**Folding crop-spraying quadcopter, 50 L**

**Who needs it**
- Contractors and large farms that spray fields too wet, steep or tall for a tractor.
- They fly it all season, drive it between fields, and mend it themselves.

**Goals**
- Carry 50 L (50 kg) of spray.
- Hover for 7 minutes fully loaded on one battery pack.
- Empty the full tank within one flight.
- Follow planned rows over sloping ground and sense obstacles.
- Fold and unfold by hand, without tools.

**Size and mass**
- 35 kg empty, without the pack.
- Folded, with rotor blades off: at most 1.4 m long, 0.8 m wide and 1.1 m high.

**Battery pack (the buyer's own stock)**
- 18 cells, 30 Ah, 68.4 V nominal, 75.6 V full, 13.8 kg.
- 274 mm wide, 127 mm thick, 324 mm high. It is lowered in from above.
- Its plug faces down from an outrigger on its back. The outrigger is 100 mm wide, stands out 40 mm and begins 125 mm above the pack's base. It has a sprung hook at its end.
- The pack must stay put at 3 g up or down and at 1 g sideways or aft.

**Environment**
- Outdoors, wet with farm chemicals, -10 to 40 °C, IP54.

**Repair**
- An arm or a rotor drive can be changed at the farm with hand tools.

**Making it**
- 2,000 a year.
- We are a metal and plastics parts maker with our own assembly hall.
- We lay up no composites, and our moulding presses run no carbon-filled grades.

## Design

**What 99 kg asks of four rotors**

The brief adds up to 35 + 13.8 + 50 = 98.8 kg at take-off, so each rotor lifts 242 N in hover. The pack holds 30 Ah × 68.4 V = 2.05 kWh. Spread over 7 minutes that is 17.6 kW, and everything must stay below it.

Rotor size decides this. With the blade bolt 47 mm from the shaft and a 565 mm blade, the rotor is 1.22 m across. I budget 12 N m at 2,400 rpm, which is 3.0 kW a shaft and about 15 kW from the pack. Hover power goes up as diameter comes down, so a 1.0 m rotor would need about 18.4 kW and miss the 7 minutes.

For control I want well over hover thrust. At 3,200 rpm and 22 N m each rotor gives 440 N, 1.8 times its share. A flat outer-rotor motor (111 × 22 mm stator, 60 rpm/V) drives the hub directly. A smaller motor with a reducer would add gears and seals in the spray. Two 6002 bearings sit in one bore, and the lift pulls them up against a lip.

Without carbon-filled plastic, the blades are glass-filled nylon, thick and nose-heavy against twist and flutter. Each pulls about 6 kN at 3,200 rpm, an estimate to confirm by spin test. The eye is 44 mm round and 16 mm thick with a 14.2 mm bore, which leaves some 455 mm² and 13 MPa. The neck beside it has only about 330 mm², so 18 MPa plus the lift's bending, which has to be worked out first. So thick an eye would hide voids, so I mould a spar first and the blade over it.

**Arms that must pass each other**

The arm is 785 mm from hinge to rotor and the hinges on one side are only 588 mm apart, so folded arms overlap. Folding both in one plane puts one outside the other's 120 mm motor. That adds at least 85 mm a side and takes the width to about 0.84 m, over the limit. Instead each tube leans 11° out of the plane square to its hinge pin: folded front arms slope down past the rails, rear arms up past them. The two tubes then lie parallel, 112 mm apart on centres, with 62 mm clear between them. Standing the frame 11° nose up brings the open rotors within 5° of plumb.

At full thrust the hinge sees 440 N × 0.785 m = 345 N m. Where the tube leaves its socket the moment is 288 N m. A 50 mm tube with a 2 mm wall, ground to 49.9 mm, has a section modulus of 3,390 mm³, so it carries 85 MPa. We buy it in carbon at 355 g; the same tube in aluminium weighs about 620 g, or 1.1 kg more over four arms.

The socket is forged 6061, because bending, latch pull and bolt all meet in it. Two bronze bushes 58 mm apart on a 12 mm pin take 5.9 kN each, or 41 MPa of bearing pressure. The pin fails: 4.1 kN from each fork plate, 13 mm outside the bush's middle, bends it at about 310 MPa, and annealed 304 yields near 205. It must become a stronger steel, such as 17-4PH; then I want this joint proof-loaded to 525 N m.

A threaded collar would lock the arm too, but it can be left half tight unseen. I use a lever whose cam draws in a catch pin and goes 2.5° past centre, with a sprung plunger that must be pulled before it opens. A stop screw sets the pull to about 600 N. At 70 mm from the hinge pin that holds 42 N m. The rear arms need it: at full thrust the rotor's lean across the hinge pin folds them with about 49 N m, and the motor's reaction takes back 22 N m of that.

The frame is four 30 × 60 × 2 mm box sections joined by die-cast corners. Welding would soften the 6063-T6 and pull the frame out of true, so spigots are bonded and screwed into the boxes. A cross member bends under at most 440 N × 0.70 m = 308 N m, which is 58 MPa in the plain section and about 70 MPa at its bolt holes. The spigot roots are tighter: I estimate 100 MPa against a yield of 160 MPa.

**Liquid, pack and wires**

The tank is rotationally moulded HDPE. Two injection-moulded halves would put a long weld under sloshing liquid. Its wall can't be held to close sizes, so it floats 2.5 mm each way on four seats, and its inserts sit in blind pockets that no screw passes through. The sump seals round a moulded spout with an O-ring squeezed about 20%, so the floor may bow without leaking.

Emptying 50 L in 7 minutes takes 3.6 L/min a side. Pressure nozzles tie droplet size to flow and clog. I choose two 86 mm spinning discs at 15,000 rpm, hung under the rear rotors. Their finned cast shells carry the motor heat into the downwash. Each has its own pump, rated at 10 L/min.

The pack drops onto two moulded ledges between horns and a backstop. Its plug meets blades that float 2 mm each way, so they bear no side load. At 3 g upward the hook pulls 405 N on a stainless keeper.

Loaded hover draws about 220 A. The leads are 35 mm² from the socket, 25 mm² to the front board and 10 mm² to each arm. Folding through 128° wraps each arm lead round a 34 mm drum on the hinge pin, which takes about 45 mm from a loop under the cover. Gasketed hoods close the two power boards, and the motor controllers are potted. Two satellite antennas 328 mm apart give heading without trusting a compass near those currents. Radars under nose and tail watch the ground and obstacles.

There is no stop button on the aircraft, and only the handset stops the motors. With the pack in, a wrong touch on it could start them beside someone filling the tank. So a key switch stands next to the status lamp on the nose: while it is off, the flight controller won't start a motor, and whoever handles the aircraft keeps the key. The switch is read only while the motors stand still, so a loose contact can't stop them in flight. For work on a rotor the pack comes out as well. If the handset's signal is lost while the rotors turn on the ground, the flight controller must stop them, a setting still to be made and tried.

**Making, building and mending**

At 8,000 a year of most arm pieces, dies pay their way. Corners, mounts, controller boxes and motor bells are die-cast A380. Arm holders and battery guides are moulded PA6-GF30 and the body's covers ASA. All of them carry draft, and bores that matter are reamed or turned afterwards. Rails, stems and cross tubes are sawn and drilled in jigs.

The frame is bonded first, with the hinge pins standing in their bores to keep them in line. Trays, boards and landing gear follow, then the arms built on the bench, the covers and the tank. Propellers go on last.

Four screws free a motor, but its three leads run unbroken into the potted controller, so they must be cut and joined again. For an arm, the mechanic takes off a cover, opens one hood, unbolts the lugs and draws the hinge pin. Lugs pass through the hood's openings uncut, but thin leads must have their plugs taken off, and a rear arm also has a hose to pull. Tube, socket and mount are bonded, so a broken tube means a new arm.

**Check against the brief**

- 50 L: not shown. I estimate 53 L to the brim; the volume has to be taken from the model, and the tank's roof raised if it is short.
- 35 kg empty: missed. My estimate is 37.2 kg, which makes take-off 101 kg and hover 248 N a rotor. What the covers and landing gear can shed has to be worked out before they are released; if it isn't the full 2.2 kg and the weight of the plugs and fuses asked for below, will the buyer accept the rest?
- 7 minutes loaded: to be tested. At 101 kg I expect about 15.5 kW, or 88% of the pack. Spraying at full power adds 68 V × 17 A = 1.2 kW, which leaves only 5%, before any loss to cold. I have to ask the buyer for the pack's charge at -10 °C; if that is too little, the rotors must grow.
- Tank emptied in one flight: met on ratings, 3.6 L/min a side against 6 for the disc and 10 for the pump.
- Rows, slopes and obstacles: to be tested.
- Folding without tools: met, front arms first.
- Folded size: met with blades off, about 1.1 × 0.67 × 0.9 m. With blades on, the front ones point outward and the width is about 1.6 m. Taking a propeller off means four screws.
- Pack fit: shown only at nominal sizes, with about 0.5 mm of play at front, back and sides. The tolerances of frame, guides and pack have yet to be added up, and the guides thinned if they use up the play.
- Pack at 3 g and 1 g: to be tested.
- -10 to 40 °C and IP54: to be tested. The covers only shed spray; the rating rests on hoods, potting and sealed units. Beside each atomizer's inlet a plain round cap would leave a slot about 2 mm wide into the chamber of its sealed motor, so the cap has a tongue that fills it to within 0.4 mm.
- Farm chemicals: open. Copper sprays corrode the atomizers' cast A380, and solvents can crack the polycarbonate lenses; soak both, and coat or replace what suffers.
- A season's flying and driving: open. Fatigue of blades, arm joints and spigots has to be calculated, then cycled on a rig.
- Farm repair: met for an arm, with the re-plugging noted above. Missed for a rotor drive alone, since its leads have no connectors. Before release each needs a sealed plug between motor and controller, for which the controller's cast box may have to grow. It can do so only toward the motor, since on a folded front arm its other end lies close under the rear hinge.

Two hazards bar release. The hinge pins need their stronger steel, and the main supply has no fuse except the pack's own protection; the plus lead needs one at the socket, and each arm's 10 mm² plus lead its own at the busbar, since a fuse that passes four motors at full thrust would let one partly shorted arm lead burn. A main fuse that passes about 510 A for seconds, and room for it under the cover and for the arm fuses under the hoods, have still to be found. The model still lacks the motor plugs and the added fuses, and its hinge pins, controller boxes, covers and landing gear are not yet changed.

design.py (build123d, millimetres) builds the pieces and their assembly, and ends with product, the parts list, where each made piece names the folder of its shop programs. Its other words: bodies: what moves as one, the first standing still; joins: how the copies of a body hold; joints: a tree, each at 0 in the pose drawn; stops: copies that meet at the end of a range; springs: their two ends; cables: drawn only; order: each copy with the way it comes from, and how far; show: about six seconds of the product at work; limbs: a latch, tab or flap that bends as part of its piece; yearly: how many are made in a year; spec: the ratings, loads, sizes and flows of such a product; drives: what moves each axis; tools: tool points with their payload; balances: it walks, flies, swims or balances. Part 1 of 5:

FILE: design.py
"""50 L folding spray quadcopter. The nose points to -x, the left side to -y; the battery bay is empty."""
import functools
import math
from collections import namedtuple

from build123d import *


# A drilled hole. kind: "through", "blind", "reamed", "reamed blind", "tapped" or "tapped blind".
Bore = namedtuple("Bore", "at along d depth kind", defaults=("through",))
UP, DOWN = (0, 0, 1), (0, 0, -1)
THREAD_PITCH = {3: 0.5, 4: 0.7, 5: 0.8, 6: 1, 8: 1.25, 10: 1.5}
SIDES, HANDS = (-1, 1), {-1: "left", 1: "right"}


def sin(degrees):
    return math.sin(math.radians(degrees))


def cos(degrees):
    return math.cos(math.radians(degrees))


def tan(degrees):
    return math.tan(math.radians(degrees))


def polar(radius, angle):
    return radius * cos(angle), radius * sin(angle)


def turned(point, angle):
    return point[0] * cos(angle) - point[1] * sin(angle), point[0] * sin(angle) + point[1] * cos(angle)


def grid(x, y, centre=0):
    return [(centre + i * x, j * y) for i in SIDES for j in SIDES]


# Frame: it stands nose up, so that the front arms fold under the rails and the rear arms over them
FRAME_HEIGHT, FRAME_PITCH = 533, 11
BOX_W, BOX_H, BOX_WALL = 30, 60, 2
RAIL_Y, RAIL_END = 184, 254
CROSS_X, CROSS_END = 303, 123
PIVOT_X, PIVOT_Y = 294, 231
RAIL_OUT, RAIL_IN, BOX_TOP = RAIL_Y + BOX_W / 2, RAIL_Y - BOX_W / 2, BOX_H / 2
SPIGOT_LENGTH, SPIGOT_PLAY, SPIGOT_FLOOR, SPIGOT_NECK = 46, 0.5, 8, 12  # epoxy fills the play
NECK_HALF, NECK_RADIUS, SPIGOT_CHANNELS = 15.5, 16, (15, 13)  # only the rail's channel carries leads
SPIGOT_SCREWS, WHIP_INSET = (10, 36), 23
CRUSH_D, CRUSH_WALL, CRUSH_HOLE, CRUSH_SHORT, RAIL_SCREW_HOLE = 8, 1.2, 8.2, 0.3, 5.5

# Arm hinge: x runs out along the arm, y to the side that it folds to, the pin stands at the origin
ARM_SWEEP, ARM_DIHEDRAL, ARM_OFFSET, ARM_LENGTH = 38, 11, 20, 785
HINGE_TURN, FOLD = 90 - ARM_SWEEP, 90 + ARM_SWEEP
FORK_GAP, CORNER_CEILING, CORNER_TOP, CORNER_PLATE = 37, 41.5, 47, 3
HINGE_PIN_D, BUSH_D, BUSH_FLANGE, BUSH_LENGTH = 12, 15, 1.9, 12
DRUM_D, DRUM_HALF, DRUM_WALL = 34, 20.5, 2  # the leads wrap it at three diameters' radius as the arm folds
TONGUE, TONGUE_PAD, BOSS_R = 33, 35, 24
STOP_X, STOP_Y, STOP_FACE, STOP_SIDE = -4.5, -49.5, 3.5, -26
BLOCK_END, BLOCK_NEAR, BLOCK_FAR = 44, 10, -56
MOUTH_HALF, MOUTH_FLOOR, MOUTH_SIDE, MOUTH_R, CABLE_BORE, CABLE_START = 21, 24, -44, 8, 32, 14
SLEEVE_D, COLLAR_D, COLLAR_AT, SLEEVE_END = 60, 68, 84, 130
TUBE_D, TUBE_PLAY, TUBE_WALL, TUBE_START, TUBE_LENGTH = 50, 0.1, 2, 46, 783
GUARD_D, GUARD_WALL, GUARD_LENGTH = 8, 1.4, 49
LEVER_AT, CATCH_AT, LEVER_HALF, EAR_GAP, EAR_HALF, LATCH_PIN_D = (-18, -72), (22, -70), 9, 9.7, 22, 8
EAR_ROOT, LEVER_SWING, OVER_CENTRE = -55, 24, 2.5
PLUNGER_AT, PLUNGER_PIN, PLUNGER_STROKE, PLUNGER_THREAD = (34, -73), 5, 5, 12  # the safety catch under the socket's ear
SPRING_WIRE, SPRING_R, SPRING_PITCH, SPRING_TURNS, SPRING_PRELOAD = 2.2, 10, 2.6, 4, 45  # 0.7 N m on the shut lever
LEVER_OUTLINE = [(-21, -5, 4), (-9, -5, 6), (-4, -11, 6), (58, -11, 20), (82, 3, 30), (126, 4, 20), (146, -7, 3), (151, 1, 3),
                 (130, 12.5, 25), (20, 12.5, 20), (-4, 11, 6), (-9, 5, 6), (-21, 5, 4)]

# Corner casting: x points to the aircraft's end, y outboard, the hinge pin stands at the origin
BAY_CORNER, CORNER_WALL, CORNER_BACK, CORNER_IN = 24, 5, RAIL_END + SPIGOT_NECK - PIVOT_X, CROSS_END + SPIGOT_NECK - PIVOT_Y
CORNER_OUTLINE = [(CORNER_BACK, -21, 6), (CORNER_BACK, CORNER_IN, BAY_CORNER), (60, CORNER_IN, 2),
                  (60, -46, 12), (16, 22, 20), (-22, 22, 20), (-22, -10, 12)]
CORNER_ROOM = [(-23, -26), (-23, -91, BAY_CORNER - CORNER_WALL), (55, -91), (55, -77), (61, -77), (61, 40), (-45, 40), (-45, -26)]
WINDOW_X, WINDOW_W, WINDOW_H = 34.5, 17, 48  # the leads pass here
RIB_W, RIB_FOOT, RIB_SLOPE = 6, 8, 24
CORNER_POCKETS = [[(-22, -37), (-22, -66), (2, -52)], [(-7, -66), (-5, -88), (40, -88), (39, -67), (25, -63), (8, -55)],
                  [(-11, -34), (7, -47), (22, -58), (20, -36), (10, -17), (-8, -17)], [(17, -11), (26, -30), (40, -31), (20, 2)]]
POST_D, STOP_POST_D, POST_BLEND_PLAN = 14, 8, [(-3, -5.5), (3, -9.5), (6, 0), (3, 9.5), (-3, 5.5)]
STOP_POST = (STOP_X - POST_D / 2 - 0.1, STOP_Y)
CORNER_POSTS = [(-15, -82), (51, -87), turned(STOP_POST, HINGE_TURN), (-19, -31)]
LEVER_POST = turned(LEVER_AT, HINGE_TURN)
# the lever's tail swings between two posts
LEVER_STOPS = [[a + b for a, b in zip(LEVER_AT, turned((-15, side * (5.2 + STOP_POST_D / 2)), angle))] for side, angle in ((1, -LEVER_SWING), (-1, 1))]

# Landing gear: corners of the loop's centre line as (x, z) over the floor, between its two sockets
LEG_D, LEG_WALL, LEG_BEND, LEG_SPLAY, LEG_Y = 24, 1.5, 60, 8, 173
LEG_RAKE, LEG_FLANGE, LEG_SOCKET, LEG_START, LEG_BOLT = {-1: 24, 1: 13}, 6, 76, 22, 60
FRONT_LEG, REAR_LEG = 445, 122
FOOT_D, FOOT_LENGTH, FOOT_X = 35, 44, (-412, 302)
LOOP_CORNERS = [(-490, FOOT_D / 2), (-356, FOOT_D / 2), (-218, 140), (93, 140), (250, FOOT_D / 2), (392, FOOT_D / 2), (398, 130)]
CROSS_TUBE_D, CROSS_TUBE_WALL, TEE_X = 20, 1.5, (-262, 146)
TEE_HALF, TEE_EAR, TEE_SCREW, TEE_SOCKET, TEE_SEAT, TEE_BOLT, CLAMP_GAP = 23, 5, 19.5, 52, 16, 40, 0.75

# Arm holders, tank seats, battery guides and the strut behind the tank, by their place along the rail
HOLDER_X, HOLDER_W, HOLDER_REACH, HOLDER_BOLT, HOLDER_BASE, LINER = (-108, 78), 30, 74, 17, 5.5, 3
LINER_MOUTH, LINER_BEAD, LINER_END = 46, 11, 18  # the tube clicks in past two beads
HOLDER_OUT = PIVOT_Y + ARM_OFFSET - RAIL_OUT
SEAT_X, SEAT_W, SEAT_SHEET, SEAT_DROP, SEAT_BOLT, SEAT_REACH, SEAT_STUD, PAD = (-180, 71), 64, 3, 78, 23, 28, 15, 2
SEAT_FLOAT, SEAT_WASHER = 2.5, 1.6  # each way in each seat: two seats take up 1% of the tank's width, and its growth with heat
# The 18S 30 Ah pack stands on the guides' ledges, between their horns and the backstop. Its plug faces down
# from an outrigger on its back, 100 wide, which stands out 40 and begins 125 over its base; a sprung hook on the outrigger's end meets the keeper.
PACK_H, PACK_W, PACK_T, PACK_FRONT, PACK_BASE, PACK_PLAY, PACK_NEWTONS = 324, 274, 127, 151, -40, 0.5, 135
GUIDE_LENGTH, GUIDE_TOP, GUIDE_FENCE, GUIDE_LIP, HORN_LENGTH, HORN_TOP, BAY_HALF = 117, 26, 4, 18, 40, 64, 139
GUIDE_X, GUIDE_BOLTS = PACK_FRONT - PACK_PLAY - GUIDE_FENCE + GUIDE_LENGTH / 2, [(-43, 15), (-6, 15), (-24, -15)]
BACKSTOP_W, BACKSTOP_TOP, BACKSTOP_SCREWS, RIVET_NUT, RIVET_LENGTH, RIVET_FLANGE = 104, 83, grid(22, 18), 7, 11, 1
KEEPER_X, KEEPER_SHEET, KEEPER_W, KEEPER_TOP = 319, 2, 32, 104
STRUT_X, STRUT_W, STRUT_SHEET, STRUT_TAB, STRUT_BOLT, STRUT_Z = 138, 24, 3, 34, 23, -14

# Arm tip: x runs out along the tube, z up the rotor axis, the origin lies on both
MOUNT_X, MOUNT_Y, MOUNT_TOP, MOUNT_D, MOUNT_SCREWS = 29, 38, 36, 98, grid(18, 31.5)  # wide enough for M5 beside the tube
MOUNT_DOWEL_X, MOUNT_DOWEL_D, MOUNT_DOWEL_Z, MOUNT_GLUE = 21, 5, 21, 0.05  # the dowel clocks the rotor's axis
CAP_EAR, CAP_PAD, NOZZLE_SCREWS, NOZZLE_CABLE_HOLE = 8, 38, grid(19, 11), 10
MOTOR_D, MAGNET_BORE, STATOR_D, MAGNET_Z, BELL_TOP, BELL_BOSS = 120, 112, 111, (46, 82), 88, 102
RIM_SCREWS, RIM_SCREW_Z, SPIGOT_Z = 10, 78.5, 75
BASE_D, BASE_FLANGE, BASE_BOSS, STATOR_SEAT, STATOR_Z, BASE_TOP = 96, 7, 12, 40, (49, 75), 80
SHAFT_D, SHAFT_SEAT, SHAFT_HEAD, BEARING_D, BEARING_W, BEARING_Z = 15, 16, 20, 32, 9, (38, 69)
HUB_SCREWS, HUB_PLATE, HUB_D, HUB_END, BLADE_PIVOT = [polar(18, a) for a in range(45, 360, 90)], 5, 56, 20, 47
BLADE_ROOT, BLADE_EYE, BLADE_WASHER, BLADE_SLEEVE, BLADE_LAND, HUB_SPACER_D = 16, 44, 1, 14, 0.8, 48
BLADE_BOLT_D, BLADE_SPRING, NUT_WASHER = 10, 1, 1.6  # the wave spring lies under the blade, at its fitted height
HUB_GAP = BLADE_ROOT + 2 * BLADE_WASHER + BLADE_SPRING
BLADE_Z = BELL_BOSS + HUB_PLATE + (HUB_GAP + BLADE_SPRING) / 2
# distance from the blade's bolt, leading edge, trailing edge, thickness, pitch angle, rise; the sections are deep and
# nose-heavy, so that a moist blade neither twists away nor flutters below 3800 rpm
BLADE_ROWS = [(9, 18, -18, 14, 0, 0), (24, 16, -16.5, 13, 1, 0.4), (42, 18, -22, 12, 8, 1), (62, 25, -37, 11.5, 17, 2), (94, 30, -45, 11, 20, 3),
              (144, 31, -45, 10.5, 19, 4), (208, 31, -39, 10, 16, 5), (288, 30, -32, 9, 13, 6), (378, 28, -25, 7.5, 10, 7),
              (458, 25, -20, 5.5, 8, 8), (512, 22, -18, 4, 7, 9), (545, 15, -17, 3, 7, 10), (565, 4, -17, 2, 7, 10)]
SPAR_THICK, SPAR_SKIN, SPAR_EDGE, SPAR_CHORD, SPAR_END, SPAR_BOSS, SPAR_PIPS = 5.6, 2.5, 3, 0.52, 430, 20.6, (5, 7, 8)
ESC_X, ESC_NOSE, ESC_HALF, ESC_FLOOR, ESC_ROOF, ESC_FIN = (-192, -92), -64, 26, 33, 58, 4.5
ESC_CLAMP_X, ESC_CLAMP_HALF, ESC_EAR, ESC_SLOT = -146, 36, 37.5, (40, 20)
ESC_SCREWS = grid(27, 30, ESC_CLAMP_X)
LAMP_D, LAMP_SPIGOT, LAMP_END, LAMP_STEP, HOSE_X = 49, 7, 69, 60, 51
RING_D, RING_X, NIB_HALF, NIB_DROP = 55, (MOUNT_X + 0.5, 57), 10.5, 35
HOSE_D, PORT_D, PORT_DEPTH = 10, 16, 14  # polyurethane tube 10 x 6.5, in push-in ports
TUBE_END = TUBE_START + TUBE_LENGTH - ARM_LENGTH

# Atomizer, as depths under the tube's axis
STEM_D, STEM_WALL, STEM_TOP, STEM_LENGTH, STEM_HEAD, STEM_FLANGE, STEM_BOLTS = 20, 1.5, -40, 144, -92, 4, (-78, -166)
CONE_TOP, SHELL_TOP, SHELL_FLOOR, SHELL_BOTTOM, SHELL_D, SHELL_WALL, SHELL_DRAFT = -158, -188, -242, -252, 56, 2.5, 0.7
SHELL_SCREWS, INLET_X, INLET_TOP = [polar(28, a) for a in (60, 180, 300)], 37, SHELL_TOP
SPINNER_SCREWS, SPINNER_SHAFT, SPINNER_TIP, SPINNER_FLAT = [(0, -12.5), (0, 12.5)], 6, 5, 2  # the tip's flat is that far from the axis
SEAL_D, SEAL_W, STEM_SEAT, CAP_SOCKET = 10, 2, STEM_D + 0.1, 26  # the stem is bonded at both ends
DISC_HUB_D, DISC_HUB = 10, 9
DISC_D, DISC_Z, DISC_RIM, DISC_VANES = 86, -268, 7, 24
SPINNER_END = DISC_Z + 0.5

# Faceted bodies are lists of faces: a point on the face, its heading from +x, and how far it looks upward
TANK_WALL, TANK_EDGE, TANK_CORNER, TANK_CREASE = 3, 11, 5, 3
LEDGE_AT, LEDGE_SLOPE, TANK_FLOOR = (-207, 0, 641), 6, 286
TANK_ROOF = [((-254, 0, 798), 0, 83.5), ((-256, 0, 798), 180, 45), ((-297, 0, 650), 180, 1), ((-212, 198, 650), 145, 2),
             ((-177, 196, 723), 129, 36), ((-60, 198, 722), 85, 63), ((19, 203, 710), 52, 56), ((63, 0, 764), 0, 47),
             ((145, 0, 610), 0, 2), ((146, 103, 610), 14, 2), ((116, 200, 610), 50, 2), ((0, 212, 630), 90, 2),
             (LEDGE_AT, 180, LEDGE_SLOPE - 90)]
TANK_WAIST = [((0, 201, 630), 270, -2), ((-58, 201, 630), 295, -2), ((-320, 0, 0), 180, 0), ((0, 260, 0), 90, 0), ((0, 0, 780), 0, 90), ((0, 0, 560), 0, -90)]
TANK_KEEL = [((-207, 0, 672), 0, 90 - LEDGE_SLOPE), ((-269, 0, 600), 180, -3), ((-254, 0, 312), 180, -58), ((-220, 156, 520), 135, -2),
             ((0, 160, 600), 90, -1), ((-84, 156, 403), 70, -7), ((0, 0, TANK_FLOOR), 0, -90), ((-82, 0, TANK_FLOOR), 0, -57),
             ((104, 0, 410), 0, -20), ((122, 0, 600), 0, -1), ((92, 156, 480), 45, -4)]
TANK_PANEL = [((0, 160, 590), 90, -0.2), ((-140, 159, 390), 76, -32), ((-200, 159, 450), 125, -1), ((-89, 159, 430), 56, -9), ((0, 145, 0), 270, 0),
              ((0, 0, 330), 0, -90), ((0, 0, 612), 0, 90)]
TANK_EAR = [((0, 220, 625), 90, 2), ((109, 209, 620), 50, 2), ((30, 220, 625), 140, 2), ((70, 220, 632), 80, 50), ((0, 175, 0), 270, 0),
            ((0, 0, 620), 180, LEDGE_SLOPE - 90)]
TANK_GUSSET = [((40, 127, 772), 0, 40), ((20, 168, 750), 72, 22), ((20, 92, 770), 280, 36), ((2, 0, 0), 180, 0), ((0, 0, 676), 0, -90), ((0, 0, 777), 0, 90)]
TANK_GULLY = [((52, 0, 764), 180, -47), ((52, 46, 764), 124, -31), ((220, 0, 0), 0, 0), ((0, 0, 860), 0, 90)]
TANK_NOTCH = [((124, 0, 640), 180, -3), ((124, 30, 640), 115, -3), ((124, 0, 640), 180, -60), ((220, 0, 0), 0, 0), ((0, 0, 860), 0, 90)]
NECK_AT, NECK_TILT, NECK_L, NECK_W, NECK_R, NECK_FOOT = (-61, 127, 793), 13, 202, 110, 32, 690
FILL_L, FILL_W, FILL_R, FILL_FLOOR = 156, 66, 16, NECK_AT[2] - 13
SUMP_X, OUTLET_D, SUMP_SCREWS, SUMP_GAP = -128, 26, grid(31, 16), 1.6
# an O-ring seals round the tank's spout, so the floor may bow and creep; it is squeezed 15 to 25% over the spout's 1%
SPOUT_D, SPOUT_LENGTH, SPOUT_RING, SPOUT_CORD, GLAND_D, GLAND_DEPTH = 42, 13, 41, 4, 48.2, 5.5
SUMP_L, SUMP_W, SUMP_DEPTH, SUMP_WALL, PUMP_DROP, PUMP_PORT, PUMP_BOLT = 78, 50, 52, 4, 35, 20, 31
# thread, diameter at the wall, depth in the tank, and the length and diameter of the collar that the screw is tightened on
SEAT_INSERT, SUMP_INSERT, INSERT_TAPER = (6, 14, 15, PAD + SEAT_SHEET, 9), (4, 11, 13, SUMP_GAP, 11), 8
SENSOR_D, SENSOR_DROP, DRAIN_D, DRAIN_BOSS = 16, 25, 10, 4
PUMP_D, PUMP_END, PUMP_CORD, PUMP_GROOVE = 54, 130, 2, 1.5
LID_L, LID_W, LID_R, LID_SEAM, LID_TOP, LID_WALL, COLLAR_TOP = 212, 122, 38, 13, 28, 2.5, 12
COLLAR_L, COLLAR_W, COLLAR_BORE, LID_HINGE, LID_LUG, LID_SEAL = 206, 116, (168, 78), (113, 18.5), 18, 9
LID_GROOVE, LID_VENT, LID_TAB, TAB_END, LID_SWING = (158, 22, 24), (66, 24), 30, -5, 129
LID_RIM, TAB_SHEET, TAB_CATCH = 2.5, 1.5, 2.4

COVER_WALL, COVER_EDGE, NOSE_SEAM, TAIL_SEAM = 2.5, 5, 16, 27
NOSE = [((-343, 0, 157), 180, 72), ((-517, 0, 86), 180, 60), ((-575, 0, NOSE_SEAM), 180, 8), ((-500, 184, NOSE_SEAM), 150, 10),
        ((-410, 205, NOSE_SEAM), 103, 8), ((0, 211, 33), 90, 3), ((-240, 208, 85), 98, 35), ((-338, 78, 157), 90, 65),
        ((-338, 78, 157), 126, 58), ((-459, 70, 118), 147, 54), ((-150, 0, 0), 0, 0), ((0, 0, -20), 0, -90)]
NOSE_SCOOP = [((-346, 166, 84), 300, -80), ((-346, 136, 90), 275, -28), ((-386, 160, 84), 215, -42), ((-292, 160, 96), 330, -48),
              ((0, 260, 0), 90, 0), ((0, 0, 220), 0, 90)]
NOSE_TRIM = [((-336, 0, 157), 180, -11), ((-228, 208, 37), 147, -9), ((-100, 0, 0), 0, 0), ((0, 0, 260), 0, 90), ((0, 0, -60), 0, -90)]
POST_AT, POST_BASE, POST_TOP, POST_TAPER, POST_BLEND, STATUS_AT, STATUS_D = (-346, 164), 48, 132, 9, 6, (-360, 158), 18
SWITCH_Y, SWITCH_D, SWITCH_DEPTH = 42, 16, 32  # the locking switch stands beside the status lamp
ROOF_HOLES = [(0, STATUS_D), (SWITCH_Y, SWITCH_D)]
CHIN = [((-570, 0, NOSE_SEAM), 180, -35), ((-498, 183, NOSE_SEAM), 150, -18), ((-410, 203, NOSE_SEAM), 103, -14), ((0, 0, -62), 0, -90),
        ((-372, 0, 0), 0, -3), ((0, 0, 50), 0, 90)]
TAIL = [((289, 0, 90), 0, 82), ((212, 0, 90), 180, 89), ((194, 0, 66), 180, 35), ((192, 0, TAIL_SEAM), 180, 4), ((0, 203, 31), 90, 3),
        ((290, 200, 68), 88, 42), ((422, 186, TAIL_SEAM), 55, 14), ((422, 188, TAIL_SEAM), 27, 24), ((475, 0, TAIL_SEAM), 0, 36),
        ((437, 0, 62), 0, 62), ((396, 173, 70), 40, 58), ((0, 0, -10), 0, -90)]
TAIL_RIDGE = [((302, 0, 95), 0, 81), ((302, 56, 90), 86, 45), ((436, 0, 70), 0, 46), ((450, 0, 52), 0, 20), ((296, 0, 80), 180, 10), ((0, 0, 36), 0, -90)]
TAIL_STEP = [((302, 0, 91), 0, 82), ((302, 104, 88), 83, 55), ((424, 0, 71), 0, 55), ((412, 90, 72), 40, 45), ((296, 0, 80), 180, 10), ((0, 0, 58), 0, -90)]
TAIL_BAY = [((283, 0, 30), 0, -3), ((0, BAY_HALF, 30), 90, -3), ((100, 0, 0), 180, 0), ((0, 0, 140), 0, 90), ((0, 0, -40), 0, -90)]
BELLY = [((473, 0, TAIL_SEAM), 0, -11), ((421, 187, TAIL_SEAM), 27, -22), ((421, 185, TAIL_SEAM), 55, -25), ((0, 200, TAIL_SEAM), 90, -28),
         ((0, 0, -95), 0, -90), ((362, 0, 0), 180, -3), ((0, 0, 60), 0, 90)]
ARM_WINDOW = [(416, 0), (406, 46), (350, 57), (285, 57), (262, 53), (256, 31), (150, 31), (150, 0)]
CHIN_NICHE, PAN_FLOOR = (40, 84, 6, -548), {-1: CHIN[3][0][2], 1: BELLY[4][0][2]}
# The radars under the chin and the belly, and the camera under the front one, as side outlines and half widths
RADARS = {-1: ([(-512, -62), (-440, -62), (-440, -80, 4), (-462, -125, 4), (-490, -125, 4), (-515, -90, 4)], 40),
          1: ([(400, -95), (450.5, -95), (461, -40, 2), (474, -40, 4), (486, -90, 8), (470, -125), (466, -158, 5), (440, -158, 5), (432, -125), (400, -112, 4)], 32)}
CAMERA_AT, CAMERA_D, CAMERA_L, CAMERA_TILT = (-468, -156), 36, 52, 35
RADAR_X, RADAR_SCREWS, RADAR_HOLE = {-1: -476, 1: 424}, [(0, -18), (0, 18)], 12
COVER_POSTS = {-1: [(-392, -114), (-392, 114), (-474, -66), (-474, 66)], 1: [(384, -106), (384, 106), (426, -44), (426, 44)]}
PILLAR_LENGTH, TRAY_SHEET, TRAY_HALF, TRAY_END = 80, 3, 127, {-1: 508, 1: 440}
TRAY_Z, COVER_BOSS = -BOX_TOP - TRAY_SHEET, PILLAR_LENGTH - BOX_TOP
# two stays lift the front tray's first mode to 78 Hz, over the rotors' 53
STAY_X, STAY_Y, STAY_W, STAY_SHEET, STAY_FOOT = 460, CROSS_END - SPIGOT_SCREWS[1], 14, 1.5, 8

# Electrics under the covers
BOARD_X, BOARD_L, BOARD_W, BOARD_T, STANDOFF = 368, 84, 140, 2, 12
BAR_X, BAR_W, BAR_L, BAR_T, BAR_STUDS = 32, 16, 116, 6, (-39, -9, 9, 39)
BOARD_SCREWS = grid(BAR_X, 64.5)  # at the ends of the busbars, so that their weight doesn't flex the board
BOARD_Z, CAN_PLUGS, SPRAY_PLUG = TRAY_Z + STANDOFF, [(0, y) for y in range(19, 60, 10)], (-2, -49)
Lead = namedtuple("Lead", "d bore barrel palm")  # a power lead's diameter, and its lug's sizes
ARM_LEAD, TRUNK_LEAD, BATTERY_LEAD = Lead(6.5, 4.5, 7, 2), Lead(8.5, 7, 10, 2.5), Lead(10, 8.5, 12, 3)  # 10, 25 and 35 mm2
STUD_LEADS = dict(zip(BAR_STUDS, (ARM_LEAD, TRUNK_LEAD, BATTERY_LEAD, ARM_LEAD)))
LUG_REACH, LUG_HEIGHT, CAN_LEAD, SPRAY_LEAD = 13, 18, 4, 6
HOOD_SPACER, HOOD_WALL, HOOD_PLAY, HOOD_FLANGE, HOOD_GASKET, HOOD_SQUEEZE, LEAD_SEAL = 30, 2, 1.7, 4.8, 3, 1, 3
LUG_OPENING = (16, 19, 4)  # in the hood's roof: it passes a crimped lug with the seal stretched round it
SOCKET_BOLT, SOCKET_TOP, SOCKET_THREAD = 38, 84, 17
CONTROLLER, RECEIVER, COMPASS, MODULE_PAD = (56, 88, 22), (32, 51, 12), (20, 30, 8), 3
DRIVER_X, DRIVER, DRIVER_FIN, DRIVER_SCREWS = 341, (38, 120, 17), 12, grid(12, 46)
HARNESS_AT, HARNESS_HOLE = (350, 100), 16


# Features that many pieces share; cut and drill work on the part that is being built

def outline(corners):
    """A face from (x, y) or (x, y, corner radius)."""
    with BuildSketch() as face:
        area = sum(a[0] * b[1] - a[1] * b[0] for a, b in zip(corners, corners[1:] + corners[:1]))
        Polygon(*[c[:2] for c in (corners if area > 0 else corners[::-1])], align=None)
        for c in corners:
            if len(c) > 2:
                fillet(face.vertices().sort_by_distance((c[0], c[1], 0))[0], c[2])
    return face.sketch.face()


def oblong(length, width, radius, x=0, y=0):
    corner = (radius,) if radius else ()
    return [(x + i * length / 2, y + j * width / 2, *corner) for i, j in ((-1, -1), (1, -1), (1, 1), (-1, 1))]


def prism(corners, z0, z1, draft=0, on=Plane.XY):
    """The outline at z0, drawn out to z1 and narrowing by the draft."""
    face = on.offset(z0) * outline(corners)
    if not draft:
        return Solid.extrude(face, on.z_dir * (z1 - z0))
    return Solid.extrude_taper(face if z1 > z0 else -face, on.z_dir * (z1 - z0), draft)


def peg(at, d, z0, z1, draft=0, on=Plane.XY):
    """A round of diameter d at z0 that narrows by the draft toward z1."""
    base, height = Plane(on.from_local_coords((*at, z0)), z_dir=on.z_dir * (z1 - z0)), abs(z1 - z0)
    return Solid.make_cone(d / 2, d / 2 - height * tan(draft), height, base) if draft else Solid.make_cylinder(d / 2, height, base)


def revolved(profile, axis=Axis.Z):
    """A turned shape from (radius, distance along the axis)."""
    face = Plane.XZ * outline(profile) if axis == Axis.Z else outline([(c[1], c[0], *c[2:]) for c in profile])
    return Solid.revolve(face, 360, axis)


def ring(outside, bore, z0, z1):
    return revolved([(bore / 2, z0), (outside / 2, z0), (outside / 2, z1), (bore / 2, z1)])


def cut(*tools):
    add(list(tools), mode=Mode.SUBTRACT)


def drill(bores):
    tools = []
    for hole in bores:
        r, deep = hole.d / 2, hole.depth
        profile = [(0, -1), (r, -1), (r, deep), (0, deep)]
        if "blind" in hole.kind:
            pitch = THREAD_PITCH[hole.d] if "tapped" in hole.kind else 0
            core, end = r - pitch / 2, deep + 2 * pitch
            profile[3:] = ([(core, deep), (core, end)] if pitch else []) + [(0, end + core * tan(31))]
        tools.append(Plane(hole.at, z_dir=hole.along) * revolved(profile))
    cut(*tools)


def faceted(faces, edge=0, inset=0, both=True):
    """A convex body under the faces and their mirror images, with rounded edges; inset moves every face inward."""
    with BuildPart() as body:
        Box(1400, 700, 2000)
        for (x, y, z), heading, lift in faces:
            for side in SIDES if both and heading % 180 else (1,):
                way = (cos(heading) * cos(lift), side * sin(heading) * cos(lift), sin(lift))
                split(bisect_by=Plane((x, side * y, z), z_dir=way).offset(-max(edge, inset) if edge else -inset), keep=Keep.BOTTOM)
        if edge > inset and edge:
            offset(amount=edge - inset, kind=Kind.ARC)
    return body.part.solid()


def both_sides(solid):
    return [solid, solid.mirror(Plane.XZ)]


# Frame

def holder_place(x):
    """On the left rail's outer face, square to the folded tube: y points inboard, z toward the tube."""
    lift = (abs(x) + PIVOT_X) * tan(ARM_DIHEDRAL) - HOLDER_REACH / cos(ARM_DIHEDRAL)
    return Pos(x, -RAIL_OUT, -math.copysign(1, x) * lift) * Rot(0, ARM_DIHEDRAL + (180 if x > 0 else 0), 0)


def seat_place(x):
    """On the left rail's inner face, where the seat meets the tank's pad."""
    ledge = BODY.inverse() * Pos(*LEDGE_AT)
    slope = FRAME_PITCH - LEDGE_SLOPE
    return Pos(x, -RAIL_IN, ledge.position.Z + (x - ledge.position.X) * tan(slope)) * Rot(0, -slope, 0) * Pos(0, 0, -PAD)


BODY = Pos(0, 0, FRAME_HEIGHT) * Rot(0, FRAME_PITCH, 0)
HOLDER_HOLES = [tuple((holder_place(x) * Pos(0, 0, z * HOLDER_BOLT)).position)[::2] for x in HOLDER_X for z in SIDES]
SEAT_HOLES = [tuple((seat_place(x) * Pos(i * SEAT_BOLT, 0, -SEAT_DROP)).position)[::2] for x in SEAT_X for i in SIDES]
GUIDE_HOLES = [(GUIDE_X + x, z) for x, z in GUIDE_BOLTS]
STRUT_HOLE = (STRUT_X + STRUT_SHEET - STRUT_BOLT, STRUT_Z)
RAIL_HOLES = [*[(hole, 1) for hole in HOLDER_HOLES], *[(hole, -1) for hole in (*SEAT_HOLES, *GUIDE_HOLES, STRUT_HOLE)]]  # 1: the bracket is outside


def spigot_bores(end):
    """The screw holes at both ends of a box section that lies along x."""
    return [Bore((i * (end - inset), 0, j * BOX_TOP), (0, 0, -j), 6.6, BOX_WALL + 1) for i in SIDES for j in SIDES for inset in SPIGOT_SCREWS]


def rail_bores(side):
    """A crush sleeve goes in from under its bracket, and butts on the wall that bears the screw's head."""
    return [*spigot_bores(RAIL_END), Bore((WHIP_INSET - RAIL_END, 0, -BOX_TOP), UP, 6.6, BOX_WALL + 1),
            *[Bore((x, face * side * BOX_W / 2, z), (0, -face * side, 0), CRUSH_HOLE if face == bracket else RAIL_SCREW_HOLE, BOX_WALL + 1)
              for (x, z), bracket in RAIL_HOLES for face in SIDES]]


CROSS_BORES = [*spigot_bores(CROSS_END), *[Bore((i * SOCKET_BOLT, 0, BOX_TOP), DOWN, CRUSH_HOLE, BOX_H + 1) for i in SIDES],
               *[Bore((x, BOX_W / 2, z), (0, -1, 0), RIVET_NUT, BOX_WALL + 1) for x, z in BACKSTOP_SCREWS]]


def box_section(end, bores):
    with BuildPart() as box:
        with BuildSketch(Plane.YZ):
            Rectangle(BOX_W, BOX_H)
            Rectangle(BOX_W - 2 * BOX_WALL, BOX_H - 2 * BOX_WALL, mode=Mode.SUBTRACT)
        extrude(amount=end, both=True)
        drill(bores)
    return box.part


def make_side_rail(side):
    return box_section(RAIL_END, rail_bores(side))


def make_cross_member():
    return box_section(CROSS_END, CROSS_BORES)


def make_crush_sleeve(length):
    """Takes the pull of a bolt through both walls of a box section, once the walls are nipped."""
    with BuildPart() as sleeve:
        add(ring(CRUSH_D, CRUSH_D - 2 * CRUSH_WALL, 0, length - CRUSH_SHORT))
    return sleeve.part


# The two spigots of a corner: x runs into the box section from its end
SPIGOTS = [Plane((RAIL_END - PIVOT_X, RAIL_Y - PIVOT_Y, 0), x_dir=(-1, 0, 0), z_dir=UP),
           Plane((CROSS_X - PIVOT_X, CROSS_END - PIVOT_Y, 0), x_dir=(0, -1, 0), z_dir=UP)]
SPIGOT_TOP = BOX_TOP - BOX_WALL - SPIGOT_PLAY / 2
HINGE_PLANE = Plane.XY.rotated((0, 0, HINGE_TURN))


def corner_room():
    """All that is hollow under the corner's plate, the window for the leads, and the channels through its spigots."""
    floor, end, back = SPIGOT_TOP - SPIGOT_FLOOR, SPIGOT_LENGTH + 21, -SPIGOT_NECK - CORNER_WALL - 4
    side = prism([(back, -2), (end, -2), (end, floor), (-7, floor, 16), (back, floor + 14)], -BOX_W, BOX_W, on=Plane.XZ)
    channels = [prism(oblong(SPIGOT_LENGTH + 50, width, 0, SPIGOT_LENGTH / 2), -1, CORNER_CEILING, 2, on) & Location(on) * side
                for on, width in zip(SPIGOTS, SPIGOT_CHANNELS)]
    x, r, top = WINDOW_X, WINDOW_W / 2, WINDOW_H / 2
    window = prism([(x - r - 0.3, -1), (x + r + 0.3, -1), (x + r - 0.4, top, r - 1), (x - r + 0.4, top, r - 1)], 88, 99, on=Plane.XZ)
    return [prism(CORNER_ROOM, -1, CORNER_CEILING, 1.5), window, *channels]


def corner_pins():
    """The cored leads of the bolt holes and of both pins' bores."""
    return [*[peg(at, 6, -1, CORNER_TOP + 1, 0.6) for at in CORNER_POSTS], peg((0, 0), HINGE_PIN_D - 0.6, FORK_GAP - 1, CORNER_TOP + 1, 2),
            peg(LEVER_POST, LATCH_PIN_D - 0.6, EAR_GAP - 1, CORNER_TOP + 1, 1)]


def corner_bores(hand):
    top, down = hand * CORNER_TOP, (0, 0, -hand)
    screws = [on.from_local_coords((x, 0, hand * SPIGOT_TOP)) for on, insets in zip(SPIGOTS, ((*SPIGOT_SCREWS, WHIP_INSET), SPIGOT_SCREWS)) for x in insets]
    return [Bore((0, 0, top), down, HINGE_PIN_D, CORNER_TOP - FORK_GAP + 1, "reamed"),
            *[Bore((*at, top), down, 6.6, CORNER_TOP + 1) for at in CORNER_POSTS],
            Bore((*LEVER_POST, top), down, LATCH_PIN_D, CORNER_TOP - EAR_GAP + 1, "reamed"),
            *[Bore(tuple(at), down, 6, SPIGOT_FLOOR + 1, "tapped") for at in screws]]


def spigot(on):
    """It has a lead-in at its end; its top and both flanks sweep out into the corner's wall, with no step."""
    top, half, back, end = SPIGOT_TOP, (BOX_W - SPIGOT_PLAY) / 2 - BOX_WALL, -SPIGOT_NECK - 3, SPIGOT_LENGTH
    flank = [(back, NECK_HALF), (-3, half, NECK_RADIUS), (end, half, 2)]
    plan = [*flank, *[(x, -y, *r) for x, y, *r in flank[::-1]]]
    side = [(back - 1, -1), (end + 1, -1), (end + 1, top - 2), (end - 4, top), (-4.5, top, NECK_RADIUS), (back - 1, CORNER_CEILING - 1)]
    return prism(plan, 0, CORNER_TOP, 1.5, on) & Location(on) * prism(side, -BOX_W, BOX_W, on=Plane.XZ)


def corner_rib(on, aside, length):
    """Carries a spigot's side wall on under the plate."""
    rib = prism(oblong(length, RIB_W, 1, -length / 2 - SPIGOT_NECK - 3, aside), CORNER_CEILING + 1, RIB_FOOT - 1, 1.5, on)
    return rib.split(Plane(on.from_local_coords((-SPIGOT_NECK - CORNER_WALL, 0, RIB_FOOT)), z_dir=on.z_dir + on.x_dir * tan(RIB_SLOPE)), Keep.TOP)


def corner_web(a, b, foot):
    """Ties a post to its neighbour."""
    return prism(oblong(math.dist(a, b), RIB_W, 0, math.dist(a, b) / 2), CORNER_CEILING + 1, foot, 1, Plane(a, x_dir=Vector(b) - Vector(a), z_dir=UP))


def make_corner_half(hand, machined=True):
    """Two halves close on the mid-plane and form the fork, the stop for the arm, and the spigots."""
    with BuildPart() as corner:
        add(prism(CORNER_OUTLINE, 0, CORNER_TOP, 1.5))
        add([spigot(on) for on in SPIGOTS])
        cut(*corner_room())
        plate = CORNER_CEILING + 1
        add([corner_rib(on, side * (width + RIB_W - 1) / 2, length) for on, width, length in zip(SPIGOTS, SPIGOT_CHANNELS, (47, 59)) for side in SIDES])
        add([peg(at, POST_D, 0, plate, -1) for at in CORNER_POSTS])
        add(prism(POST_BLEND_PLAN, 0, plate, -1, Plane(CORNER_POSTS[0], x_dir=(-1, -1, 0), z_dir=UP)))
        add(prism(oblong(POST_D / 2, 11, 1, STOP_POST[0] + POST_D / 4 + 0.05, STOP_Y), 0, plate, -0.6, HINGE_PLANE))  # the stop screw's land
        add([peg(LEVER_POST, 16, EAR_GAP, plate, -1), peg((0, 0), 24, FORK_GAP, plate, -5)])
        add([peg(at, STOP_POST_D, 0, plate, -1.5, HINGE_PLANE) for at in LEVER_STOPS])
        add([corner_web(turned(stop, HINGE_TURN), to, foot) for stop, to, foot in zip(LEVER_STOPS, ((19, -58), CORNER_POSTS[1]), (28, 0))])
        cut(*[prism([(*c, 2.5) for c in pocket], CORNER_TOP + 1, CORNER_CEILING + CORNER_PLATE, 5) for pocket in CORNER_POCKETS])
        cut(*corner_pins())
        if hand < 0:
            mirror(about=Plane.XY, mode=Mode.REPLACE)
        if machined:
            drill(corner_bores(hand))
    return corner.part


def make_window_grommet():
    """Its groove takes the corner's wall; z runs through the wall."""
    with BuildPart() as grommet:
        for grow, z0, z1 in ((0, 0, CORNER_WALL), (1, -1.5, 0), (1, CORNER_WALL, CORNER_WALL + 1.5)):
            add(prism(oblong(WINDOW_W + 2 * grow, WINDOW_H + 2 * grow, WINDOW_W / 2 + grow - 0.1), z0, z1))
        cut(prism(oblong(WINDOW_W - 4, WINDOW_H - 4, WINDOW_W / 2 - 2.1), -2, CORNER_WALL + 2))
    return grommet.part


# the cross bolt is turned out of the hinge's direction into the plumb, so that one drilling of the tube suits all four arms
TUBE_ROLL = math.degrees(math.atan2(sin(HINGE_TURN), cos(ARM_DIHEDRAL) / tan(FRAME_PITCH) + cos(HINGE_TURN) * sin(ARM_DIHEDRAL)))


def tube_axis(hand):
    """The arm's centre line in the hinge's coordinates; hand 1 rises toward +z."""
    return Pos(0, -ARM_OFFSET, 0) * Rot(0, -hand * ARM_DIHEDRAL, 0) * Rot(-hand * TUBE_ROLL, 0, 0)


def socket_parting(hand):
    return hand * BLOCK_END * tan(ARM_DIHEDRAL)


SOCKET_BACK, SOCKET_STOCK, BOLT_PAD, CATCH_FIT = -7, 1, 36, LATCH_PIN_D - 0.04
STOP_BORE = Bore((STOP_FACE, STOP_Y, 0), (1, 0, 0), 6, 11, "tapped blind")
# both ears are tapped, since a socket lies one way up at the front and the other at the rear
PLUNGER_BORES = [Bore((*PLUNGER_AT, way * EAR_HALF), (0, 0, -way), 8, EAR_HALF - EAR_GAP + 1, "tapped") for way in SIDES]


def socket_cross_bore(hand):
    axis = Plane(tube_axis(hand))
    return Bore(tuple(axis.from_local_coords((COLLAR_AT, 0, BOLT_PAD))), tuple(-axis.z_dir), 5.5, 2 * BOLT_PAD + 1)


def make_arm_socket(hand, machined=True):
    """The forged root of an arm: a tongue for the fork, two ears for the catch pin, and the sleeve for the tube."""
    axis, parting = tube_axis(hand), socket_parting(hand)
    with BuildPart() as socket:
        block = [(SOCKET_BACK, BLOCK_FAR, 4), (BLOCK_END, BLOCK_FAR, 6), (BLOCK_END, BLOCK_NEAR, 6), (SOCKET_BACK, BLOCK_NEAR, 4)]
        ears = oblong(33, 38, 9, CATCH_AT[0] + 4.5, CATCH_AT[1] + 7)
        for way in SIDES:
            add([prism(block, parting, way * TONGUE, 3), peg((0, 0), 2 * BOSS_R, parting, way * TONGUE, 3), prism(ears, parting, way * EAR_HALF, 3)])
            add(peg((0, 0), 38, way * TONGUE, way * (TONGUE_PAD + SOCKET_STOCK), 5))
        r, big, forged_end = SLEEVE_D / 2, COLLAR_D / 2, SLEEVE_END + 8.5
        add(axis * revolved([(0, 26), (r - 9, 26), (r, 50), (r, COLLAR_AT - 18), (big, COLLAR_AT - 8), (big, COLLAR_AT + 8), (r, COLLAR_AT + 18),
                             (r - 1, forged_end), (0, forged_end)], Axis.X))  # the collar's flanks slope
        split(bisect_by=Plane((axis * Pos(forged_end, 0, 0)).position, z_dir=(cos(3), 0, -hand * sin(3))), keep=Keep.BOTTOM)
        add([peg((COLLAR_AT, 0), 19, way * (r - 2), way * BOLT_PAD, 18, Plane(axis)) for way in SIDES])
        if machined:
            cut(*[peg((0, 0), 44, way * TONGUE_PAD, way * (TONGUE_PAD + 5)) for way in SIDES])
            cut(prism([(STOP_FACE, STOP_SIDE), (SOCKET_BACK - 5, STOP_SIDE), (SOCKET_BACK - 5, -70), (STOP_FACE, -70)], -40, 40))
            cut(prism([(MOUTH_SIDE, -MOUTH_HALF, MOUTH_R), (40, -MOUTH_HALF), (40, MOUTH_HALF), (MOUTH_SIDE, MOUTH_HALF, MOUTH_R)], -30,
                      MOUTH_FLOOR, on=Plane.YZ))
            cut(prism([(EAR_ROOT, -EAR_GAP, MOUTH_R), (EAR_ROOT, EAR_GAP, MOUTH_R), (-90, EAR_GAP), (-90, -EAR_GAP)], -10, BLOCK_END + 1, on=Plane.YZ))
            cut(axis * revolved([(0, CABLE_START), (CABLE_BORE / 2, CABLE_START), (CABLE_BORE / 2, TUBE_START), (TUBE_D / 2, TUBE_START),
                                 (TUBE_D / 2, SLEEVE_END - 1),
                                 (TUBE_D / 2 + 1, SLEEVE_END), (40, SLEEVE_END), (40, SLEEVE_END + 14), (0, SLEEVE_END + 14)], Axis.X))
            drill([Bore((0, 0, 40), DOWN, BUSH_D, 80), Bore((*CATCH_AT, 30), DOWN, CATCH_FIT, 60), socket_cross_bore(hand), STOP_BORE, *PLUNGER_BORES])
    return socket.part


# A headed pin with a ground shank and a smaller thread; its head has flats, or is round with a socket of that key
Pin = namedtuple("Pin", "d shank taper length thread threaded head height key", defaults=(0,))
PIN_PLAY = 0.04
HINGE_PIN = Pin(HINGE_PIN_D, 89, 2.5, 110, 10, 17, 17, 5)
LEVER_PIN = Pin(LATCH_PIN_D, 90, 2.5, 110, 6, 14, 13, 4)
BLADE_BOLT = Pin(BLADE_BOLT_D, 27.5, 1, 42, 8, 12, 17, 4, 5)


def pin_head(pin):
    """The outline of a round head."""
    return [(pin.head / 2, 0), (pin.head / 2, pin.height / 2), (pin.head / 2 - 3, pin.height), (0, pin.height)]


def make_pin(pin):
    r, crest, neck = (pin.d - PIN_PLAY) / 2, pin.thread / 2, pin.thread / 2 - THREAD_PITCH[pin.thread] / 3
    with BuildPart() as part:
        add(revolved([(0, 0), (r, 0), (r, -pin.shank), (neck, -pin.shank - pin.taper), (neck, pin.threaded - pin.length),
                      (crest, pin.threaded - pin.length), (crest, -pin.length), (0, -pin.length)]))
        if pin.key:
            add(revolved([(0, 0), *pin_head(pin)]))
        with BuildSketch(Plane.XY.offset(pin.height)):
            RegularPolygon((pin.key or pin.head) / 2, 6, major_radius=False)
        extrude(amount=1 - pin.height, mode=Mode.SUBTRACT) if pin.key else extrude(amount=-pin.height)
    return part.part


def make_hinge_drum():
    """Rolls on the hinge pin, in the socket's mouth: a hub and a rim on a middle web."""
    r, bore, half, lean = DRUM_D / 2, HINGE_PIN_D / 2 + 0.15, DRUM_HALF, DRUM_HALF * tan(0.7)
    upper = [(r - lean, half), (r - DRUM_WALL + lean, half), (r - DRUM_WALL, DRUM_WALL / 2, 0.5), (bore + DRUM_WALL + lean, DRUM_WALL / 2, 0.5),
             (bore + DRUM_WALL, half), (bore + lean, half)]
    with BuildPart() as drum:
        add(revolved([(r, 0), *upper, (bore, 0), *[(x, -z, *radius) for x, z, *radius in upper[::-1]]]))
    return drum.part


LEVER_CATCH, LEVER_LOCK = (tuple(a - b for a, b in zip(at, LEVER_AT)) for at in (CATCH_AT, PLUNGER_AT))
NOTCH_HEADING, NOTCH_FLARE = math.degrees(math.atan2(LEVER_CATCH[1], LEVER_CATCH[0])) + 90 + OVER_CENTRE, 24
NOTCH_CUTTER, RAMP_SLOPE = 6, 27
LEVER_BORE = Bore((0, 0, LEVER_HALF), DOWN, LATCH_PIN_D + 0.1, 2 * LEVER_HALF + 1, "reamed")
LOCK_BORE = Bore((*LEVER_LOCK, LEVER_HALF), DOWN, PLUNGER_PIN + 1, 2 * LEVER_HALF + 1)


def lever_ramp(way):
    """Lifts the plunger as the lever shuts."""
    x, y = LEVER_LOCK[0], LEVER_LOCK[1] + 4
    pocket = prism(oblong(10, 20, 0, x - 0.5, y + 7), way * (LEVER_HALF + 1), way * 2, 10)
    return pocket.split(Plane((x, y, way * LEVER_HALF), z_dir=(0, sin(RAMP_SLOPE), way * cos(RAMP_SLOPE))), Keep.TOP)


def make_latch_lever(machined=True):
    """The notch's outer flank is a cam: it draws the catch pin in and passes dead centre, and then the plunger drops into the hole beside it."""
    with BuildPart() as lever:
        add([prism(LEVER_OUTLINE, 0, way * LEVER_HALF, 3) for way in SIDES])
        cut(*[lever_ramp(way) for way in SIDES])
        for way in SIDES:  # the handle tapers
            split(bisect_by=Plane((85, 0, way * LEVER_HALF), z_dir=(sin(3), 0, way * cos(3))), keep=Keep.BOTTOM)
        if machined:
            with BuildSketch(Plane.XY.offset(-LEVER_HALF - 1)):
                with Locations(LEVER_CATCH):
                    Circle(LATCH_PIN_D / 2)
                for heading in (NOTCH_HEADING, NOTCH_HEADING + NOTCH_FLARE):
                    with Locations(Pos(*LEVER_CATCH) * Rot(0, 0, heading)):
                        Rectangle(20, LATCH_PIN_D, align=(Align.MIN, Align.CENTER))
                # the corner is cut clear of the pin, so that the pull bears on the flank alone
                with Locations(Pos(*LEVER_CATCH) * Rot(0, 0, NOTCH_HEADING)):
                    r = LATCH_PIN_D / 2
                    add(outline([(-r, -r, NOTCH_CUTTER / 2), (r, -r), (r, 0), (-r, 0)]))
            extrude(amount=2 * LEVER_HALF + 2, mode=Mode.SUBTRACT)
            drill([LEVER_BORE, LOCK_BORE])
    return lever.part


# The closing spring, about the lever's pivot: one leg lies on the arm's stop post, the other hooks over the lever's back
SPRING_Z, SPRING_LEG, HOOK_AT, HOOK_BEND, HOOK_DROP = 11.8, 20, (22, -12.05), 3, 6
SPRING_POST = Vector(STOP_POST) - Vector(LEVER_AT)
SPRING_START = math.degrees(math.atan2(SPRING_POST.Y, SPRING_POST.X) - math.acos((SPRING_R + SPRING_WIRE / 2 + POST_D / 2 + 0.4) / SPRING_POST.length))
SPRING_END = math.degrees(math.atan2(HOOK_AT[1], HOOK_AT[0]) + math.acos(SPRING_R / math.hypot(*HOOK_AT)))
SPRING_WRAP = 360 * SPRING_TURNS + SPRING_START - SPRING_END

def spring_path():
    height = SPRING_PITCH * SPRING_WRAP / 360
    coil = Rot(0, 0, SPRING_END) * Edge.make_helix(SPRING_PITCH, height, SPRING_R, (0, 0, SPRING_Z))
    top, foot = coil @ 1, coil @ 0
    corner = Vector(*HOOK_AT, SPRING_Z)
    hook = FilletPolyline(corner - (0, 0, HOOK_BEND + HOOK_DROP), corner, foot, radius=HOOK_BEND, mode=Mode.PRIVATE)
    return Wire([*hook.edges(), coil, Edge.make_line(top, top + polar(SPRING_LEG, SPRING_START + 90))])


def make_lever_spring():
    path = spring_path()
    with BuildPart() as spring:
        with BuildSketch(Plane(path @ 0, z_dir=path % 0)):
            Circle(SPRING_WIRE / 2)
        sweep(path=path, transition=Transition.TRANSFORMED)
    return spring.part


def make_bolt_guard():
    """Keeps the leads in the arm off its cross bolt."""
    with BuildPart() as guard:
        add(ring(GUARD_D, GUARD_D - 2 * GUARD_WALL, -GUARD_LENGTH / 2, GUARD_LENGTH / 2))
    return guard.part


HOLDER_BORES = [Bore((0, 0, z * HOLDER_BOLT), (0, -1, 0), 5.5, HOLDER_BASE + 2) for z in SIDES]
HOOK_R = TUBE_D / 2 + LINER - 0.4


def make_arm_holder(machined=True):
    """A ribbed hook, drawn from its middle plane to both sides."""
    y, z, r = -HOLDER_OUT, HOLDER_REACH, HOOK_R
    with BuildPart() as holder:
        back = [(0, -28, 1), (0, 41, 8), (y + r + 4.5, 53, 8), (y + r + 4.5, z + r + 4.5, r + 4), (y - 22, z + r + 4.5, 10), (y - 33, z + r + 10, 1),
                (y - 34.5, z + r + 6, 1), (y - 22, z + r, 12), (y + r, z + r, r - 0.1), (y + r, z - r, r - 0.1), (y - 20, z - r, 12), (y - 30, z - r - 5, 1),
                (y - 28.5, z - r - 9, 1), (y - 20, z - r - 4.5, 10), (y + 10, z - r - 4.5, 6), (-HOLDER_BASE, 26, 2), (-HOLDER_BASE, -28, 1)]
        pocket = [(y + 9, z - r - 0.6, 1), (-3, 28.2, 1), (-3, 39, 3), (y + r + 1.2, 51, 3), (y + r + 1.2, z - 7, 1), (y + 22, z - 22, 12)]
        for way in SIDES:
            add(prism(back, 0, way * HOLDER_W / 2, 0.8, Plane.YZ))
        cut(*[prism(pocket, way * (HOLDER_W / 2 + 1), way * 1.5, 1, Plane.YZ) for way in SIDES])
        if machined:
            drill(HOLDER_BORES)
    return holder.part


def make_holder_liner():
    outer, inner = HOOK_R - 0.05, HOOK_R - LINER
    jaw = [(-LINER_END - 1, outer - 0.8), (-LINER_BEAD, LINER_MOUTH / 2 - 0.3, 4), (6 - LINER_BEAD, inner), (inner, inner, inner - 0.01)]
    with BuildPart() as liner:
        with BuildSketch(Plane.YZ):
            add(outline([(-LINER_END, -outer), (outer, -outer, outer - 0.01), (outer, outer, outer - 0.01), (-LINER_END, outer)]))
            add(outline([*jaw, *[(y, -z, *r) for y, z, *r in jaw[::-1]]]), mode=Mode.SUBTRACT)
        extrude(amount=HOLDER_W / 2 - 3, both=True)
    return liner.part


def bent_strip(path, sheet, width, on):
    """Sheet of that width along the path of its middle, bent to an inside radius of 1.5 thicknesses."""
    with BuildPart() as strip:
        with BuildSketch(on):
            with BuildLine():
                FilletPolyline(*path, radius=2 * sheet)
            trace(line_width=sheet)
        extrude(amount=width / 2, both=True)
    return strip.part


SEAT_END, SEAT_SLOT, CLINCH_HOLE, METER_HOLE = SEAT_DROP + 10, SEAT_INSERT[4] + 2 * SEAT_FLOAT, 6.4, 4.5
SEAT_NOTCH = [(-12, -SEAT_END - 5), (12, -SEAT_END - 5), (12, -58, 5), (-12, -58, 5)]


def make_tank_seat():
    """The insert's collar passes through the slot, and the washer is tightened on the collar: the seat is captive but floats."""
    half = SEAT_SHEET / 2
    with BuildPart() as seat:
        add(bent_strip([(half, -SEAT_END), (half, -half), (-SEAT_REACH, -half)], SEAT_SHEET, SEAT_W, Plane.YZ))
        cut(prism(SEAT_NOTCH, -5, 5, on=Plane.XZ))
        drill([Bore((i * SEAT_BOLT, 0, -SEAT_DROP), (0, 1, 0), CLINCH_HOLE, SEAT_SHEET + 1) for i in SIDES])
        cut(prism(oblong(SEAT_SLOT, SEAT_SLOT, SEAT_INSERT[4] / 2, 0, -SEAT_STUD), 1, -SEAT_SHEET - 1))
    return seat.part


TANK_PAD, PAD_HOLE = oblong(SEAT_W - 4, 25, 4), SEAT_INSERT[4] + 0.5


def make_tank_pad():
    with BuildPart() as pad:
        add(prism(TANK_PAD, 0, PAD))
        cut(peg((0, 0), PAD_HOLE, -1, PAD + 1))
    return pad.part


def make_bay_strut():
    y, x = RAIL_IN - STRUT_SHEET / 2, STRUT_SHEET / 2
    with BuildPart() as strut:
        add(bent_strip([(STRUT_TAB, -y), (x, -y), (x, y), (STRUT_TAB, y)], STRUT_SHEET, STRUT_W, Plane.XY))
        drill([Bore((STRUT_BOLT, i * RAIL_IN, 0), (0, -i, 0), CLINCH_HOLE, STRUT_SHEET + 1) for i in SIDES])
        drill([Bore((0, i * METER_BOLT, 0), (1, 0, 0), METER_HOLE, STRUT_SHEET + 1) for i in SIDES])
    return strut.part


METER_BOLT, GUIDE_DEPTH = 24, RAIL_IN - PACK_W / 2 - PACK_PLAY
GUIDE_FRONT, GUIDE_FOOT = -GUIDE_LENGTH / 2, PACK_BASE - GUIDE_FENCE


def guide_outline(inset):
    """The horn rises between the tank and the rear cover."""
    front, back, horn = GUIDE_FRONT + inset, -GUIDE_FRONT - inset, GUIDE_FRONT + HORN_LENGTH - inset
    foot, top, tip, r = GUIDE_FOOT + inset, GUIDE_TOP - inset, HORN_TOP - inset, 6 - inset
    return [(front, foot, r), (back, foot, r), (back, top, r), (horn, top, 2 + inset), (horn, tip, r), (front, tip, r)]


def guide_lead_in(inset):
    """The horn's face leans away from the pack at its top."""
    return Plane((0, HORN_TOP - 8, GUIDE_DEPTH), z_dir=(0, sin(17), cos(17))).offset(-inset)


def guide_room():
    return prism(guide_outline(3.5), -1, GUIDE_DEPTH - 3, 0.6).split(guide_lead_in(3), Keep.BOTTOM)


def make_battery_guide(side):
    """A hollow block on the rail's inner face; z points into the bay. Its ledge carries the pack; its horn and cheek hold it sideways and forward."""
    cheek, top = GUIDE_FRONT + GUIDE_FENCE, GUIDE_DEPTH + GUIDE_LIP
    with BuildPart() as guide:
        add(prism(guide_outline(0), 0, GUIDE_DEPTH, 0.6))
        split(bisect_by=guide_lead_in(0), keep=Keep.BOTTOM)
        # cheek and ledge have only half a degree of draft on the pack's side; the cheek ends in a lead-in
        outer = GUIDE_DEPTH * tan(0.6)
        fence = [(GUIDE_FRONT + outer, GUIDE_FOOT + outer, 6), (-GUIDE_FRONT - 6, GUIDE_FOOT + outer), (-GUIDE_FRONT - 6, PACK_BASE + 0.15),
                 (cheek + 0.15, PACK_BASE + 0.15, 0.5), (cheek + 0.15, HORN_TOP - 12), (cheek - 1.8, HORN_TOP - 6), (GUIDE_FRONT + outer, HORN_TOP - 6)]
        add(prism(fence, GUIDE_DEPTH - 2, top, 0.5))
        cut(guide_room())
        add([peg(at, 10, 0, GUIDE_DEPTH - 2, -0.6) for at in GUIDE_BOLTS])
        for x, _ in GUIDE_BOLTS:
            end = HORN_TOP if x < GUIDE_FRONT + HORN_LENGTH - 8 else GUIDE_TOP
            add(prism(oblong(2.4, end - GUIDE_FOOT - 5, 0, x, (end + GUIDE_FOOT) / 2), GUIDE_DEPTH - 2, 3, 0.6).split(guide_lead_in(1), Keep.BOTTOM))
        cut(*[peg(at, 4, -1, GUIDE_DEPTH - 3, 0.5) for at in GUIDE_BOLTS])
        if side < 0:
            mirror(about=Plane.XZ, mode=Mode.REPLACE)
    return guide.part


BACKSTOP_T, BACKSTOP_WALL, BACKSTOP_SEAT = CROSS_X - BOX_W / 2 - PACK_FRONT - PACK_T - PACK_PLAY, 2.5, 4.5


def backstop_outline(inset):
    return oblong(BACKSTOP_W - 2 * inset, BACKSTOP_TOP - GUIDE_FOOT - 2 * inset, 6 - inset, 0, (BACKSTOP_TOP + GUIDE_FOOT) / 2)


def backstop_lead_in(inset):
    return Plane((0, BACKSTOP_TOP - 9, BACKSTOP_T), z_dir=(0, sin(20), cos(20))).offset(-inset)


def backstop_room():
    return prism(backstop_outline(BACKSTOP_WALL), -1, BACKSTOP_T - BACKSTOP_WALL, 1).split(backstop_lead_in(BACKSTOP_WALL), Keep.BOTTOM)


def make_battery_backstop():
    """A ribbed slide on the cross member, in front of the socket; z points into the bay. It takes the pack's weight aft, up to the plug's height."""
    inside, middle = BACKSTOP_T - BACKSTOP_WALL + 0.5, (BACKSTOP_TOP + GUIDE_FOOT) / 2
    with BuildPart() as stop:
        add(prism(backstop_outline(0), 0, BACKSTOP_T, 1))
        split(bisect_by=backstop_lead_in(0), keep=Keep.BOTTOM)
        cut(backstop_room())
        add([prism(oblong(2, BACKSTOP_TOP - GUIDE_FOOT - 3, 0, x, middle), inside, 0, 1).split(backstop_lead_in(1), Keep.BOTTOM) for x in (-36, -9, 0, 9, 36)])
        add([peg(at, 16, RIVET_FLANGE, inside, -1) for at in BACKSTOP_SCREWS])
        cut(*[peg(at, 11, BACKSTOP_SEAT, BACKSTOP_T + 1, -1) for at in BACKSTOP_SCREWS], *[peg(at, 5.5, 0, BACKSTOP_T, -1) for at in BACKSTOP_SCREWS])
    return stop.part


KEEPER_EYE = (20, 12, 6)  # width, height, and the bar over it


def keeper_outline(end):
    """The foot under the socket, and the tongue as far as end; x runs aft from the cross member's middle."""
    half = [(1 - BOX_W / 2, 48, 3), (9, 48, 3), (9, KEEPER_W / 2, 2)]
    return [*half, (end, KEEPER_W / 2), (end, -KEEPER_W / 2), *[(x, -y, r) for x, y, r in half[::-1]]]
